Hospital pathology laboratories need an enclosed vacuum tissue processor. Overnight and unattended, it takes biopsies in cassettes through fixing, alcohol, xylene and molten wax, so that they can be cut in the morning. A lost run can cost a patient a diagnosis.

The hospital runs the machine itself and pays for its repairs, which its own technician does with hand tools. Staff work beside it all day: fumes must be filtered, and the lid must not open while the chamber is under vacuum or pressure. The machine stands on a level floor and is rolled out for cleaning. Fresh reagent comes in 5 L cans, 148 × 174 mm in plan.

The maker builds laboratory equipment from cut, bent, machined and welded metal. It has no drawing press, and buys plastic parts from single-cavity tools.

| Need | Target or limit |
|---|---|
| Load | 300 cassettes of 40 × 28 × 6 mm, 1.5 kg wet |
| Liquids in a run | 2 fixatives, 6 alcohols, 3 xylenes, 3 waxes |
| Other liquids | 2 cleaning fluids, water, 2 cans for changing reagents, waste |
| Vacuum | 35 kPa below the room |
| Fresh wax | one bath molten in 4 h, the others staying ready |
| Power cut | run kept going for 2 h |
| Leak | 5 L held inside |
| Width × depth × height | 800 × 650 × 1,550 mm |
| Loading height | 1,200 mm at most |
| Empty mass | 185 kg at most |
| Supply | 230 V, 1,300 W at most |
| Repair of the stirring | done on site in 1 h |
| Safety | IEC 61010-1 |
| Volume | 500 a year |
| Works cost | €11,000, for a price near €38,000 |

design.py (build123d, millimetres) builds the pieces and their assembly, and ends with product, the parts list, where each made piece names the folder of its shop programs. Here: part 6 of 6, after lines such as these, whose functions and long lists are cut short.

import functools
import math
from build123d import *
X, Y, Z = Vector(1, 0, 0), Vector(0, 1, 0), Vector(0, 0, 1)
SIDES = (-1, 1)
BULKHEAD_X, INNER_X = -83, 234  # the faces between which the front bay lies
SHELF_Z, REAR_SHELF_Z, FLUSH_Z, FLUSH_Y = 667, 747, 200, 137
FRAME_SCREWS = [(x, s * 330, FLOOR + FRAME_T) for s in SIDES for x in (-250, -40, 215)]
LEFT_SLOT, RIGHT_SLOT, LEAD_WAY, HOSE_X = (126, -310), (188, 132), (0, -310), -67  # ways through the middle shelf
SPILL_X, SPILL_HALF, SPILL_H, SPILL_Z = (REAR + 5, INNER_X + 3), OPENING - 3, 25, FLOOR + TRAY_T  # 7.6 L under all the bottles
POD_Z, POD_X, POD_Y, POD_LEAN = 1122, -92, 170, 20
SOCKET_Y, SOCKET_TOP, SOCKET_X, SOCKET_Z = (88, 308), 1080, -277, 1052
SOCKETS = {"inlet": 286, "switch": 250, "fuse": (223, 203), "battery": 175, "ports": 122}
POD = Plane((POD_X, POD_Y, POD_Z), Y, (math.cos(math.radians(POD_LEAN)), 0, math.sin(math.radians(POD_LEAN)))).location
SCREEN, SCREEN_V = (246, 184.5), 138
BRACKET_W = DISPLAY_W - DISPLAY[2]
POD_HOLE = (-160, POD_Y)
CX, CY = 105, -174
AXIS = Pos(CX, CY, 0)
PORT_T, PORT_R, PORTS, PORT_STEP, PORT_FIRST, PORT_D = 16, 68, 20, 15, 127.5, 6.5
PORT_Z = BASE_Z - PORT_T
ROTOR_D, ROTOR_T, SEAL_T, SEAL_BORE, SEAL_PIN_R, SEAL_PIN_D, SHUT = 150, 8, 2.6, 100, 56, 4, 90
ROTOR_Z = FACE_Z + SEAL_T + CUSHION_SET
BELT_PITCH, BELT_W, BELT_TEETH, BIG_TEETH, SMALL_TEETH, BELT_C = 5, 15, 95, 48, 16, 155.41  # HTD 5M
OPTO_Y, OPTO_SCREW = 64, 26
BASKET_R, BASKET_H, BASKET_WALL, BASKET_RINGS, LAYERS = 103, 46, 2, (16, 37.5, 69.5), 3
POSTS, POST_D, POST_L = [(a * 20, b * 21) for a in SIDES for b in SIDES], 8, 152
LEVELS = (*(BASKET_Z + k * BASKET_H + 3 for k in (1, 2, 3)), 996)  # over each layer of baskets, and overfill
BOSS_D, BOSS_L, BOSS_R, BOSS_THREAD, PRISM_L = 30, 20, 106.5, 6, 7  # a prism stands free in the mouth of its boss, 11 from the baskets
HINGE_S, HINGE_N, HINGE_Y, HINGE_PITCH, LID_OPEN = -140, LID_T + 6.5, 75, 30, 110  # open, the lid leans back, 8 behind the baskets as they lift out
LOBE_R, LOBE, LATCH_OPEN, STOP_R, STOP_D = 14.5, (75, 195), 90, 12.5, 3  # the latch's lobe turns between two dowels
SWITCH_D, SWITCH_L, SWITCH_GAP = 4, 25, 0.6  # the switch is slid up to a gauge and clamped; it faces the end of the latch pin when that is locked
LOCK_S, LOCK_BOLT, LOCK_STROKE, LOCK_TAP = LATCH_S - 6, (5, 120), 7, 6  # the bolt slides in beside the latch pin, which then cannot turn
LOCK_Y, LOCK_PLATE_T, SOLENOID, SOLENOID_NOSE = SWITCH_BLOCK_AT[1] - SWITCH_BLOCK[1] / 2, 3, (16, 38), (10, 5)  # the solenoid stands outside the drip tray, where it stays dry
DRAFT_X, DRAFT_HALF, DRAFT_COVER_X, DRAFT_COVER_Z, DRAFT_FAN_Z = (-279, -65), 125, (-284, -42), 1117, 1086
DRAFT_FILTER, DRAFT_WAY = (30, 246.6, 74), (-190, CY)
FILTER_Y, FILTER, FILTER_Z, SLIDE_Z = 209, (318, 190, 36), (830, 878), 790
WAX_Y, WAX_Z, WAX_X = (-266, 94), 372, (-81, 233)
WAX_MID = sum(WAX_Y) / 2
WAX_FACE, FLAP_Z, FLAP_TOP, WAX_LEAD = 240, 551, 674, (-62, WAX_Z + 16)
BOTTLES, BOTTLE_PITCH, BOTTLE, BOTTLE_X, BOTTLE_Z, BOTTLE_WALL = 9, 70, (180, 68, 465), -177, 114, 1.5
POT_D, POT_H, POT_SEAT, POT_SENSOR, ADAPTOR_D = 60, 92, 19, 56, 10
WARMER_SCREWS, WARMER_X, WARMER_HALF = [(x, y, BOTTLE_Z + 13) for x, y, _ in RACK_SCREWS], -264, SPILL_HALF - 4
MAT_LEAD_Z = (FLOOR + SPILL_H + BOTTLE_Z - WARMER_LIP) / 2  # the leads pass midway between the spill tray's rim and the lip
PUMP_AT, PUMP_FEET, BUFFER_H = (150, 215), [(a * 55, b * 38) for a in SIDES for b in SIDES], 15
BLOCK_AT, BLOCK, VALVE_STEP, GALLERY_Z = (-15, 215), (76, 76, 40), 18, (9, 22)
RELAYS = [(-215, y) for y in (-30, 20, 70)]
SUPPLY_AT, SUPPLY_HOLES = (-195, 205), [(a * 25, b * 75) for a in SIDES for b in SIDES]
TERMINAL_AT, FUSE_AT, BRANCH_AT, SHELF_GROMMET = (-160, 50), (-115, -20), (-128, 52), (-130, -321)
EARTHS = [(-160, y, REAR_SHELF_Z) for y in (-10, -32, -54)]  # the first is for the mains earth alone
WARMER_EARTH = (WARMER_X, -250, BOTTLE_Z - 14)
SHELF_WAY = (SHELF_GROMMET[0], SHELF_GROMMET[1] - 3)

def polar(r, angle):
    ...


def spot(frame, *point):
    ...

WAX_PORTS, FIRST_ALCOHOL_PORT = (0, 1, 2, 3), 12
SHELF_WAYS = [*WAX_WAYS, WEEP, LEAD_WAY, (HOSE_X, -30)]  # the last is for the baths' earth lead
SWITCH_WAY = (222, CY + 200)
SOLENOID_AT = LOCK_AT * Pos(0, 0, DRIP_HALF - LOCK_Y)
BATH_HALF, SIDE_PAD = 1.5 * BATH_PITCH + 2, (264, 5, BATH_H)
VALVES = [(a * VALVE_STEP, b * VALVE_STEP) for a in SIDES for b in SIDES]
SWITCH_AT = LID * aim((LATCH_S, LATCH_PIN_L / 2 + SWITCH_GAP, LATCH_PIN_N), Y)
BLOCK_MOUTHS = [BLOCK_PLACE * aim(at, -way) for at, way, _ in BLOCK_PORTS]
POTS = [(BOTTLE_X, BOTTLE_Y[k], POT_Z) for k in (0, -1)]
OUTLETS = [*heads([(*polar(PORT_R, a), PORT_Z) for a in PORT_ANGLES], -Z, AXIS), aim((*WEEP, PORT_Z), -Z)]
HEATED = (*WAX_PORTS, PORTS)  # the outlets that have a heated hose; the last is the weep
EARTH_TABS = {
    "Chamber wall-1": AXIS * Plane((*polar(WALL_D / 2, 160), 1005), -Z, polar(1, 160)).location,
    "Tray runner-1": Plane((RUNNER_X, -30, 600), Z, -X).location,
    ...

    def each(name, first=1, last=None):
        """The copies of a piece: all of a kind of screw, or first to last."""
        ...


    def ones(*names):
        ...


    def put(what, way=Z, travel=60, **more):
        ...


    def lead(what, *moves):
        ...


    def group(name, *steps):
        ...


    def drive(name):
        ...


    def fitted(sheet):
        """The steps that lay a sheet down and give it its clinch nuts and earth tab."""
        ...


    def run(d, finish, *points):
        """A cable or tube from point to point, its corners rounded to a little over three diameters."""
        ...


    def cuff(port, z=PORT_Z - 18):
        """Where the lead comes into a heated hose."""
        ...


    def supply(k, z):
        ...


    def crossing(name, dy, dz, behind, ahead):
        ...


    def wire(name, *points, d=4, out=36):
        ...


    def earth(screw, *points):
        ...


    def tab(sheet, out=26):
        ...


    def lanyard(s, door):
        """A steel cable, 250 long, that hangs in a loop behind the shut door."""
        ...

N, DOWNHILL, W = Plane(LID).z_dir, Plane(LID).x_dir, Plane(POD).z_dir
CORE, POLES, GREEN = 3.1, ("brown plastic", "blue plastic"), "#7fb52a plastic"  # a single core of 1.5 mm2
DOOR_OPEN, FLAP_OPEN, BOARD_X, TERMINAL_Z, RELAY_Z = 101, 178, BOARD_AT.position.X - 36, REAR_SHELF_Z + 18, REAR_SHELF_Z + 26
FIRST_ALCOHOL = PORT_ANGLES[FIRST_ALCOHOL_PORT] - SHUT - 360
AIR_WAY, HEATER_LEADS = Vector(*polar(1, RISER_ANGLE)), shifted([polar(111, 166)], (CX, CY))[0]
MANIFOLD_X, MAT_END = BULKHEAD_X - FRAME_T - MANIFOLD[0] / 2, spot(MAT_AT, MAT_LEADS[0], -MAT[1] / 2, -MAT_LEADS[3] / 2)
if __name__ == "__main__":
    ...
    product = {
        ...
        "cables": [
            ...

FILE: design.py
            earth(1, (*EARTHS[1][:2], 835), (-225, 205, 905), (-225, 205, 1034), (-263, 205, 1034), *tab("Socket panel-1")),
            earth(1, (*EARTHS[1][:2], 850), (-255, -60, 850), *tab("Rear panel-1", 36)),
            earth(1, (*EARTHS[1][:2], 880), (SHELF_WAY[0], SHELF_WAY[1] + 10, 880), (SHELF_WAY[0], SHELF_WAY[1] + 10, 730), (SHELF_WAY[0] - 15, -326, 690), (SHELF_WAY[0] - 15, -326, 102),
                  (WARMER_X - 8, -326, 102), (WARMER_X - 8, -290, 102), (WARMER_X - 3, *WARMER_EARTH[1:])),
            run(CORE, GREEN, (WARMER_X - 3, *WARMER_EARTH[1:]), *tab("Spill tray-1")),
            earth(2, (*EARTHS[2][:2], 785), *crossing("heaters", 9.5, 0, -125, -50), (-45, -120, 940), spot(EARTH_TABS["Chamber wall-1"], 22, 0, 30), *tab("Chamber wall-1", 22)),
            earth(2, (*EARTHS[2][:2], 781), *crossing("heaters", 0, -9.5, -125, HOSE_X), (*SHELF_WAYS[-1], 750), (*SHELF_WAYS[-1], 650), *tab("Tray runner-1")),
            earth(2, (*EARTHS[2][:2], 789), *crossing("heaters", -6.5, -7.5, -135, -62), (-62, LEAD_WAY[1] + 4.5, 762), (LEAD_WAY[0] + 1, LEAD_WAY[1] + 4.5, 762), (LEAD_WAY[0] + 1, LEAD_WAY[1] + 4.5, 635),
                  *tab("Wax case-1", 40)),
            run(CORE, GREEN, *tab("Wax case-1")[::-1], (110, WAX_Y[0] - 8, 616), (205, WAX_Y[0] - 8, 530), *tab("Wax front-1", 36)),
            earth(2, (*EARTHS[2][:2], 794), *crossing("heaters", -9.5, 0, -125, -50), (-10, 25, 800), (200, 25, 800), *tab("Front panel-1", 35)),
            # 24 V
            wire("supply", *supply(-2, 850), d=6),
            run(4, "red plastic", *((-124, y, z) for y, z in ((-168, 847), (-168, 866), (-202, 866), (-202, 847)))),
            run(4, "red plastic", (-124, -104, 847), (-124, -104, 866), (FUSE_AT[0], FUSE_AT[1] - 18, 866), (FUSE_AT[0], FUSE_AT[1] - 18, TERMINAL_Z)),
            run(4, "red plastic", (FUSE_AT[0], FUSE_AT[1] + 18, TERMINAL_Z), (FUSE_AT[0], FUSE_AT[1] + 18, 815), (-182, SOCKETS["battery"] - 5, 900), (-182, SOCKETS["battery"] - 5, SOCKET_Z),
                (SOCKET_X + 28, SOCKETS["battery"] - 5, SOCKET_Z)),
            run(4, "red plastic", (SOCKET_X + 28, SOCKETS["battery"] + 5, SOCKET_Z), (-198, SOCKETS["battery"] + 5, SOCKET_Z), (-198, SOCKETS["battery"] + 5, 900), (SUPPLY_AT[0] - 38, SUPPLY_AT[1] - 99, 830),
                (SUPPLY_AT[0] - 38, SUPPLY_AT[1] - 99, REAR_SHELF_Z + 19)),
            run(4, "black plastic", (-124, -266, 847), (-124, -266, 885), (-165, -100, 885), (SUPPLY_AT[0] - 28.5, SUPPLY_AT[1] - 99, 860), (SUPPLY_AT[0] - 28.5, SUPPLY_AT[1] - 99, REAR_SHELF_Z + 19)),
            *(wire("relays", (x - 12, y - 14, 840), (x - 12, y - 14, RELAY_Z), d=3) for x, y in RELAYS),
            wire("stepper", *crossing("motors", -6, 4, BOARD_X, -20), (40, CY + BELT_C, 865), (CX - 28.5, CY + BELT_C, 865), d=5),
            wire("basket", *crossing("motors", 6, 4, BOARD_X, -10), (CX - 60, 40, 740), (CX, 30, 686.5), (CX, CY + 104, 686.5), d=5),
            wire("opto", *crossing("motors", 0, -6, BOARD_X - 14, -15), (-15, -60, 722), (40, CY + 88, 722), (CX, CY + 88, 722), (CX, CY + OPTO_Y + 5, 722), d=3, out=50),
            wire("pump", (-120, 150, 800), *crossing("air", -7, -4, -120, -40), (PUMP_AT[0] - 70, 165, 760), (PUMP_AT[0] + 35, 165, 760), (PUMP_AT[0] + 35, PUMP_AT[1] - 16, 735)),
            *(wire("valves", (-116, 160, 812), *crossing("air", 4.2 * k - 6.3, 3, -116, -60), (BLOCK_AT[0] + x, BLOCK_AT[1] + y, 772), (BLOCK_AT[0] + x, BLOCK_AT[1] + y, SHELF_Z + BLOCK[2] + 43))
              for k, (x, y) in enumerate(VALVES)),
            wire("pressure", (-124, 140, 830), *crossing("air", 6, -5, -124, -66), (-60, 275, 750), spot(BLOCK_MOUTHS[4], 0, 0, 62) + Z * 30, spot(BLOCK_MOUTHS[4], 0, 0, 62), spot(BLOCK_MOUTHS[4], 0, 0, 36), d=3),
            wire("fan", (BOARD_X, 130, 900), (-98, 140, 930), (-98, FILTER_Y - 46, 930)),
            wire("downdraft", (*DRAFT_WAY, 985), (*DRAFT_WAY, 1065), (DRAFT_X[0] + 26.5, CY, DRAFT_FAN_Z)),
            wire("computer", (POD_HOLE[0], POD_Y - 40, 995), (POD_HOLE[0], POD_Y - 40, 1160), spot(POD, -40, SCREEN_V - 51, BRACKET_W - 16), d=5),
            wire("display", (POD_HOLE[0] + 10, POD_Y - 10, 995), (POD_HOLE[0] + 10, POD_Y - 10, 1150), spot(POD, -15, 55, BRACKET_W - 18), spot(POD, -15, 55, BRACKET_W), d=3, out=44),
            run(5, "grey rubber", (SOCKET_X + 28, SOCKETS["ports"], SOCKET_Z), (POD_HOLE[0] - 8, SOCKETS["ports"], SOCKET_Z), (POD_HOLE[0] - 8, POD_Y - 30, 1160), spot(POD, -28, SCREEN_V - 51, BRACKET_W - 16)),
            run(1, "#c98a2b plastic", spot(POD, 0, SCREEN_V - 51, BRACKET_W - 9), spot(POD, 0, 55, BRACKET_W - 9), spot(POD, 0, 55, BRACKET_W)),
            # Sensors
            *(wire("levels", *crossing("sensors", 4 * k - 6, -3, BOARD_X, -66), (-66, CY, z), (CX - BOSS_R - BOSS_L - 22, CY, z), d=3) for k, z in enumerate(LEVELS)),
            wire("lid", *crossing("sensors", -3, 5, BOARD_X, -55), (-40, SWITCH_WAY[1], 975), (SWITCH_WAY[0] - 2, SWITCH_WAY[1], 975), (SWITCH_WAY[0] - 2, SWITCH_WAY[1], 1041), (255, CY + 165, 1041),
                 (255, CY + 125, 1041), (255, CY + 90, 1029), spot(SWITCH_AT, 0, 0, SWITCH_L + 20), spot(SWITCH_AT, 0, 0, SWITCH_L), d=3),
            wire("lock", *crossing("sensors", 0, 9, BOARD_X, -50), (-35, SWITCH_WAY[1], 970), (SWITCH_WAY[0] + 2, SWITCH_WAY[1], 970), (SWITCH_WAY[0] + 2, SWITCH_WAY[1], SOLENOID_AT.position.Z),
                 spot(SOLENOID_AT, 0, 0, SOLENOID[1])),  # four cores: coil and switch
            wire("heat", *crossing("sensors", 3, 5, BOARD_X, -45), (-40, -160, 890), (*HEATER_LEADS, 890), d=3),
            wire("heat", *crossing("sensors", 8, 2, BOARD_X, -50), (-45, -150, 860), (-30, -165, PORT_Z + 12), spot(AXIS, *polar(97, 170), PORT_Z + 12), d=3),
            wire("heat", *crossing("sensors", -8, 2, BOARD_X, -58), (-30, -110, 840), *cuff(WAX_PORTS[0], PORT_Z - 14), d=3),
            wire("heat", *crossing("heaters", 0, 9.5, BOARD_X - 20, -48), (-48, LEAD_WAY[1], 778), (LEAD_WAY[0] + 3.5, LEAD_WAY[1], 778), (LEAD_WAY[0] + 3.5, LEAD_WAY[1], 600), (WAX_LEAD[0], -306, 470),
                 (WAX_LEAD[0], -306, WAX_LEAD[1] + 3), (WAX_LEAD[0], WAX_MID - BATH_HALF - 1, WAX_LEAD[1] + 3), d=3, out=56),
            wire("heat", (SHELF_WAY[0] + 5, SHELF_WAY[1], 900), (SHELF_WAY[0] + 5, SHELF_WAY[1], MAT_LEAD_Z), (SHELF_WAY[0], -300, MAT_LEAD_Z), MAT_END + Vector(6, -12, 0), MAT_END + X * 6, d=3, out=44),
            *(wire("floats", (SHELF_WAY[0], SHELF_WAY[1] + s * 5, 910), (SHELF_WAY[0], SHELF_WAY[1] + s * 5, 703 - 4 * s), (-245, SHELF_WAY[1] + 15, 703 - 4 * s),
                   (-245, y, 703 - 4 * s), (-245, y, z + POT_SENSOR), (x - 43, y, z + POT_SENSOR), d=3, out=48)
              for s, (x, y, z) in zip(SIDES, POTS)),
            lanyard(-1, "left door"), lanyard(1, "right door"),
        ],
        "order": [
            group("spill tray", fitted("Spill tray-1"), put(each("Spill tray end", 1, 2)), put("Bottle step-1")),
            group("base", put("Plinth-1"), put("@spill tray"), put(each("Castor rail", 1, 2), -Z, 80)),
            put("@base"),
            *(put([f"Castor fork-{k}", *each("Castor wheel", 2 * k - 1, 2 * k)], -Z) for k in range(1, 5)),
            *drive("Foot stud"), put(each("Foot nut", 1, 2), -Z), put(each("Foot", 1, 2), -Z),
            *(group(f"Frame side-{k}", fitted(f"Frame side-{k}"), put(f"End cheek-{k}", -s * Y)) for k, s in enumerate(SIDES, 1)),
            *(group(sheet, fitted(sheet)) for sheet in ones("Top rail", "Middle shelf", "Rear shelf", "Socket panel", "Rear panel", "Tray runner")),
            *(group(f"filter wall {k}", put(f"Filter wall-{k}"), put(each("Filter runner", 4 * k - 3, 4 * k), (3 - 2 * k) * Y)) for k in (1, 2)),
            group("flush shelf", put("Flush shelf-1"), put("Flush step-1")),
            group("frame", fitted("Bulkhead-1"), put(each("Board standoff", 1, 6), X, 20), put("@filter wall 1", X), put("@filter wall 2", X), put("@Top rail-1", X), put("@Middle shelf-1", X),
                  put("@Rear shelf-1", -X), put("@Frame side-2", Y), put("@flush shelf", -Y, 800), put("@Frame side-1", -Y)),
            put("@frame", Z, 120), *(lead(screw, Z * 38, Y * math.copysign(22, -y), X * math.copysign(330, x - BULKHEAD_X)) for screw, (x, y, _) in zip(each("Frame screw"), FRAME_SCREWS)),
            put(each("Grommet", 1, 4), X, 12), put(each("Grommet", 5, 6) + each("Tube grommet", 1, 7), Z, 12), put("Shelf seal-1", -X), put(each("Wall seal", 1, 2), X),
            put("Trap-1", X), *drive("Trap screw"),
            put("Main fan-1", -X), *drive("Main fan screw"),
            put("Power supply-1", Z, 300), lead(each("Supply screw"), Z * -35, X * -150),
            put([*each("Relay", 1, 2), "Wax relay-1"], Z, 300), *drive("Relay screw"), put(ones("Terminal block", "Battery fuse", "Branch fuses"), Z, 300), *drive("Terminal screw"),
            put(each("Earth tag", 1, 3), Z, 300), put(each("Earth screw", 1, 3), Z, 300),
            put("Control board-1", -X), *drive("Board screw"),
            put("Battery-1", Z, 300), put("Battery-2", Z, 300), put("Battery strap-1", Z, 300), *drive("Strap screw"),
            group("valve block", put("Valve block-1"), put(each("Air valve", 1, 2) + each("Vent valve", 1, 2)), put(each("Block fitting", 1, 2), X), put(each("Block fitting", 3, 4), -Y), put("Pressure sensor-1", Y), put([*each("Relief valve", 1, 2), "Vacuum breaker-1"], -X)),
            lead("@valve block", Z * 25, X * 400), *drive("Valve block screw"),
            put(each("Pump mount", 1, 4), Z, 20), put("Pump-1", Z, 400), *drive("Pump screw"),
            group("warmer", fitted("Warmer plate-1"), put(each("Heater stud", 1, 6), Z, 14), put("Bottle heater-1", -Z), put("Heater clamp-1", -Z), put(each("Heater nut", 1, 6), -Z, 10),
                  put("Earth tag-4", -X, 10), put("Earth screw-4", -X, 12)),
            lead("@warmer", Z * (SPILL_H + 2), X * -250), *drive("Warmer screw"),
            put(each("Hidden bottle", 1, BOTTLES), -X, 250), lead("Bottle rack-1", Z * 30, X * -250), *drive("Rack screw"),
            *(group(f"pot {k}", put(f"Float pot-{k}"), put(f"Dip tube adaptor-{k}", -Z), put(f"Float sensor-{k}", -X), put(f"Vent fitting-{k}", X), put(f"Float-{k}"), put(f"Pot cap-{k}")) for k in (1, 2)),
            put("@pot 1", Z, 25), put("@pot 2", Z, 25), put(each("Tube cap", 1, BOTTLES - 2), Z, 15), put("Vent manifold-1", -X, 250), *drive("Manifold screw"),
            group("baths", put("Wax trough-1"), put(each("Wax partition", 1, 4), Z, 180), put("@Tray runner-1"), put("Wax heater-1", -Z)),
            group("wax front", fitted("Wax front-1"), *(put([f"Flap hinge leaf-{k}", f"Flap hinge wing-{k}"], X) for k in (1, 2, 3)), put(ones("Wax flap", "Waste flap"), -X)),
            group("wax unit", fitted("Wax case-1"), put("Tube grommet-8", -Y, 12), put("Floor pad-1", X, 320), put(each("Side pad", 1, 2), Z, 300), put("@baths", X, 330), put("Waste tray-1", X, 300)),
            put("@wax unit", X, 400), *drive("Wax case screw"),
            group("shaft", put("Basket shaft-1"), put("Coupling hub-2", -Z), put("Shaft set screw-2", X, 10)),
            group("rotor", put("Spindle-1"), put(ones("Upper bearing outer", "Upper bearing inner")), put(ones("Lower bearing outer", "Lower bearing inner"), -Z), put("@shaft", -Z, 120),
                  put("Circlip-1"), put("Shaft seal-1"), put("Shaft seal-2"), put("Drive pin-1", X), put("Hub seal-1", -Z, 110), put("Rotor-1", -Z, 110), drive("Rotor screw"),
                  put(each("Seal dowel", 1, 4), -Z), put("Port cushion-1", -Z, 110), put("Port seal-1", -Z, 110)),
            group("valve", put("Port plate-1"), drive("Weep plug"), put("Valve heater-1", -Z), put("Spindle bush-1", -Z), put("Rotor seal-1"), put("Static seal-1"), put(each("Port fitting", 1, len(OUTLETS)), -Z),
                  put(each("Hose heater", 1, len(HEATED)), -Z), put("@rotor", Z, 110),
                  put(ones("Thrust washer", "Thrust balls", "Thrust race"), -Z, 80), put("Wave spring-1", -Z, 80), put("Key-1", X, 10), put("Large pulley-1", -Z), put("Ring nut-1", -Z),
                  put("Belt-1", in_place="threaded"), put("Code disc-1", -Z), drive("Disc screw")),
            group("stack", put("Carrier disc-1"), put("Carrier hub-1", -Z), put(each("Carrier post", 1, 4)), put("Carrier handle-1"),
                  *(lead(f"Basket-{2 * k + half}", Z * (POST_L - 2 - k * BASKET_H), Y * 110 * s) for k in range(LAYERS) for half, s in ((1, 1), (2, -1))), put("Basket cover-1", Z, 120)),
            group("lid", put("Lid frame-1"), put("Lid seal-1", -N), put("Glass gasket-1", N), put("Window-1", N), put("Window seal-1", N), put("Glass gasket-2", N), put("Glass ring-1", N), drive("Glass screw"),
                  put(each("Latch stop", 1, 2), N), put(ones("Plunger body", "Plunger ball"), N), put("Latch shim-1", N), put("Latch spindle-1", N), put("Circlip-2", -N), put("Latch pin-1", Y),
                  *(put([f"Hinge fixed leaf-{k}", f"Hinge moving leaf-{k}"], N) for k in (1, 2)), drive("Lid screw"), put("Lid cover-1", N), drive("Lid cover screw")),
            group("selector drive", put("Selector plate-1"), put(ones("Selector motor", "Selector motor shaft")), drive("Stepper screw"), put(each("Pillar", 1, 4), -Z), drive("Upper pillar screw")),
            # In service the basket drive comes off its four pillar screws, drops 2 and slides out between the pillars; the belt then comes off past the code disc
            group("basket drive", put("Motor plate-1"), put(ones("Basket motor", "Basket motor shaft"), -Z), drive("Gearbox screw"), put("Coupling hub-1"), put("Shaft set screw-1", -Y, 10)),
            group("drip tray", put("Drip tray-1"), put(ones("Drip tray end", "Lock plate")), put("Drain spigot-1", -Z)),
            group("lock", put(ones("Lock solenoid", "Lock plunger")), put("Lock bolt-1", -Y, 10)),
            group("deck", fitted("Deck-1"), put(each("Deck grommet", 1, 2), Z, 12), put("Bay seal-1", -Z)),
            group("chamber", put("Chamber wall-1"), put("Chamber flange-1", N), put("Switch block-1", DOWNHILL, 40), put("Chamber wedge-1", -Y), put("Chamber wedge-2", Y), put("Air riser-1", AIR_WAY, 10),
                  put("@drip tray", -Z, 250), put("Chamber base-1", -Z), put(each("Wall boss", 1, 4), -X), fitted("Chamber wall-1")[1:],
                  lead("Lid switch-1", Y * 30, N * 60), drive("Switch screw"), put("@lock", Y, 135),
                  put("Chamber heater-1", -Z, 200), put("Chamber jacket-1", -Z, 200), put("@valve", -Z, 80), drive("Valve screw"), put("Strainer-1", Z, 300), put("@stack", Z, 300),
                  # The lid is lowered with its latch open: the pin goes through the flange's slot, and is then given its quarter turn with the bolt drawn back
                  put("@lid", N), put(each("Hinge bar", 1, 2), -DOWNHILL), drive("Hinge screw"),
                  put("@deck", -Z, 330), drive("Wedge screw"),
                  put(each("Level sensor", 1, 4), -X, 30), put(ones("Air fitting", "Drain heater"), -Z, 20),
                  lead("@selector drive", Y * 5, Y * 200), drive("Plate screw"), put("Small pulley-1", -Z), drive("Pulley set screw"),
                  put("Coupling disc-1", -Z), put("@basket drive", -Z), drive("Lower pillar screw"), put("Position sensor-1", Y, 150), drive("Opto screw")),
            put("@chamber", Z, 380), *drive("Deck screw"), *drive("Rail screw"),
            put("@Socket panel-1"), *drive("Socket screw"), put(ones("Mains inlet", "Mains switch", "Battery switch", "Data ports") + each("Fuse holder", 1, 2), -X),
            group("shelf", put("Pull-out shelf-1"), put("Shelf stop-1", Z, 12)), put("@shelf", X, 350), put("Charcoal filter-1", X, 350), put("Formaldehyde filter-1", X, 350),
            group("front panel", fitted("Front panel-1"), put(ones("Filter hinge leaf", "Filter hinge wing"), X), put("Filter door-1", X), put("Filter door seal-1", Z, 110)),
            put("@front panel", X), *drive("Front panel screw"), put(each("Lanyard eye", 1, 2), X), *drive("Lanyard screw"), put(each("Door magnet", 1, 2), X), put(each("Flap magnet", 1, 2), X),
            put(ones("Catch stud", "Catch wing"), X), put("Access cover-1", X), *drive("Access screw"),
            put("@wax front", X), *drive("Wax front screw"),
            put("Side panel-1", -Y), put("Side panel-2", Y), *drive("Side panel screw"), put("@Rear panel-1", -X), *drive("Rear panel screw"),
            group("water", put("Water bottle-1"), put("Tube cap-14")), lead("@water", Z * (SPILL_H + 1), X * 360),
            *(step_ for k in (2, 4, 6, 1, 3, 5) for step_ in (group(f"bottle {k}", put(f"Supply bottle-{k}"), put(f"Tube cap-{BOTTLES - 2 + k}")), lead(f"@bottle {k}", Z * (SPILL_H + 1 if k in (1, 3) else 2), X * 360))),
            *(group(f"{side.lower()} door", fitted(f"{side} door pan-1"), put(each("Door block", 2 * k - 1, 2 * k), X), drive(f"{side} block screw"), put(f"Lanyard eye-{k + 2}", -X), put(f"Door eye screw-{k}", -X),
                    put(ones(f"{side} upper fascia", f"{side} lower fascia"), X), drive(f"{side} fascia screw"), *more)
              for k, side, more in ((1, "Left", []), (2, "Right", [put("Door latch-1", -X), drive("Latch screw"), put("Upper bolt-1", Z, 380), put("Lower bolt-1", -Z, 560)]))),
            put(each("Lower pivot pin", 1, 2), Z, 15), lead("@left door", Z * 16, X * 100), lead("@right door", Z * 16, X * 100),
            put("Trim strip-1", X), *drive("Strip screw"), put(each("Upper pivot pin", 1, 2)), put(each("Pivot nut", 1, 2), Z, 12),
            put(each("Cover spacer", 1, 2), Z, 10), put("Top cover-1", Z, 150), *drive("Top cover screw"), put("Lid handle-1", N), put("Handle screw-1", -DOWNHILL, 35),
            group("downdraft", put("Downdraft box-1"), put(each("Filter stop", 1, 2), Z, 90), put("Downdraft seal-1", X), put("Downdraft fan-1", Z, 90), drive("Downdraft fan screw"), put(each("Fan nut", 1, 4), X, 12)),
            put("@downdraft", Z, 100), *drive("Downdraft screw"), put("Downdraft filter-1", Z, 90),
            group("downdraft cover", put("Downdraft cover-1"), put("Finger pull-1")), put("@downdraft cover"),
            group("bracket", fitted("Screen bracket-1"), put(each("Computer standoff", 1, 4), W, 12)), put("@bracket"), *drive("Bracket screw"),
            put("Display-1", W), *drive("Display screw"), put("Computer-1", -W), *drive("Computer screw"), put("Bezel-1", W), *drive("Bezel screw"),
            put("Pod back-1", -X, 160), put(each("Pod screw") + each("Pod foot screw"), -W, 130),
        ],
        "show": [
            {"move": {"latch": LATCH_OPEN}, "seconds": 0.5},
            {"move": {"lid": LID_OPEN, "left door": 95, "right door": 95}, "seconds": 1.3},
            {"move": {"lid": 0, "left door": 0, "right door": 0}, "seconds": 1.3},
            {"move": {"latch": 0}, "seconds": 0.5},
            {"move": {"lock": LOCK_STROKE}, "seconds": 0.2},
            {"move": {"selector": FIRST_ALCOHOL}, "seconds": 1.2},  # draws the first alcohol
            {"move": {"selector": FIRST_ALCOHOL + PORT_STEP / 2}, "seconds": 0.3},  # shuts it in
            {"move": {"baskets": 216}, "seconds": 1.5, "steady": True},
            {"move": {"selector": FIRST_ALCOHOL}, "seconds": 0.3},  # sends it back
        ],
        "spec": {"size": [580, 710, 1370], "grams": 165000, "volts": 230, "watts": 1300, "hot": {"Chamber heater-1": 75, "Valve heater-1": 70, "Wax heater-1": 75, "Bottle heater-1": 45, **dict.fromkeys([*each("Hose heater", 1, len(HEATED)), "Drain heater-1"], 65)},
                 "mates": [["Screen bracket-1", "VESA 100"]],
                 "flows": [{"of": "alcohol", "bar": 0.35, "in": spot(OUTLETS[FIRST_ALCOHOL_PORT], 0, 0, -9), "out": spot(AXIS, 0, -PORT_R, ROTOR_Z + ROTOR_T + 5),
                            "open": {"selector": FIRST_ALCOHOL}, "shut": {"selector": FIRST_ALCOHOL + PORT_STEP / 2}, "bore": 6}]},
    }
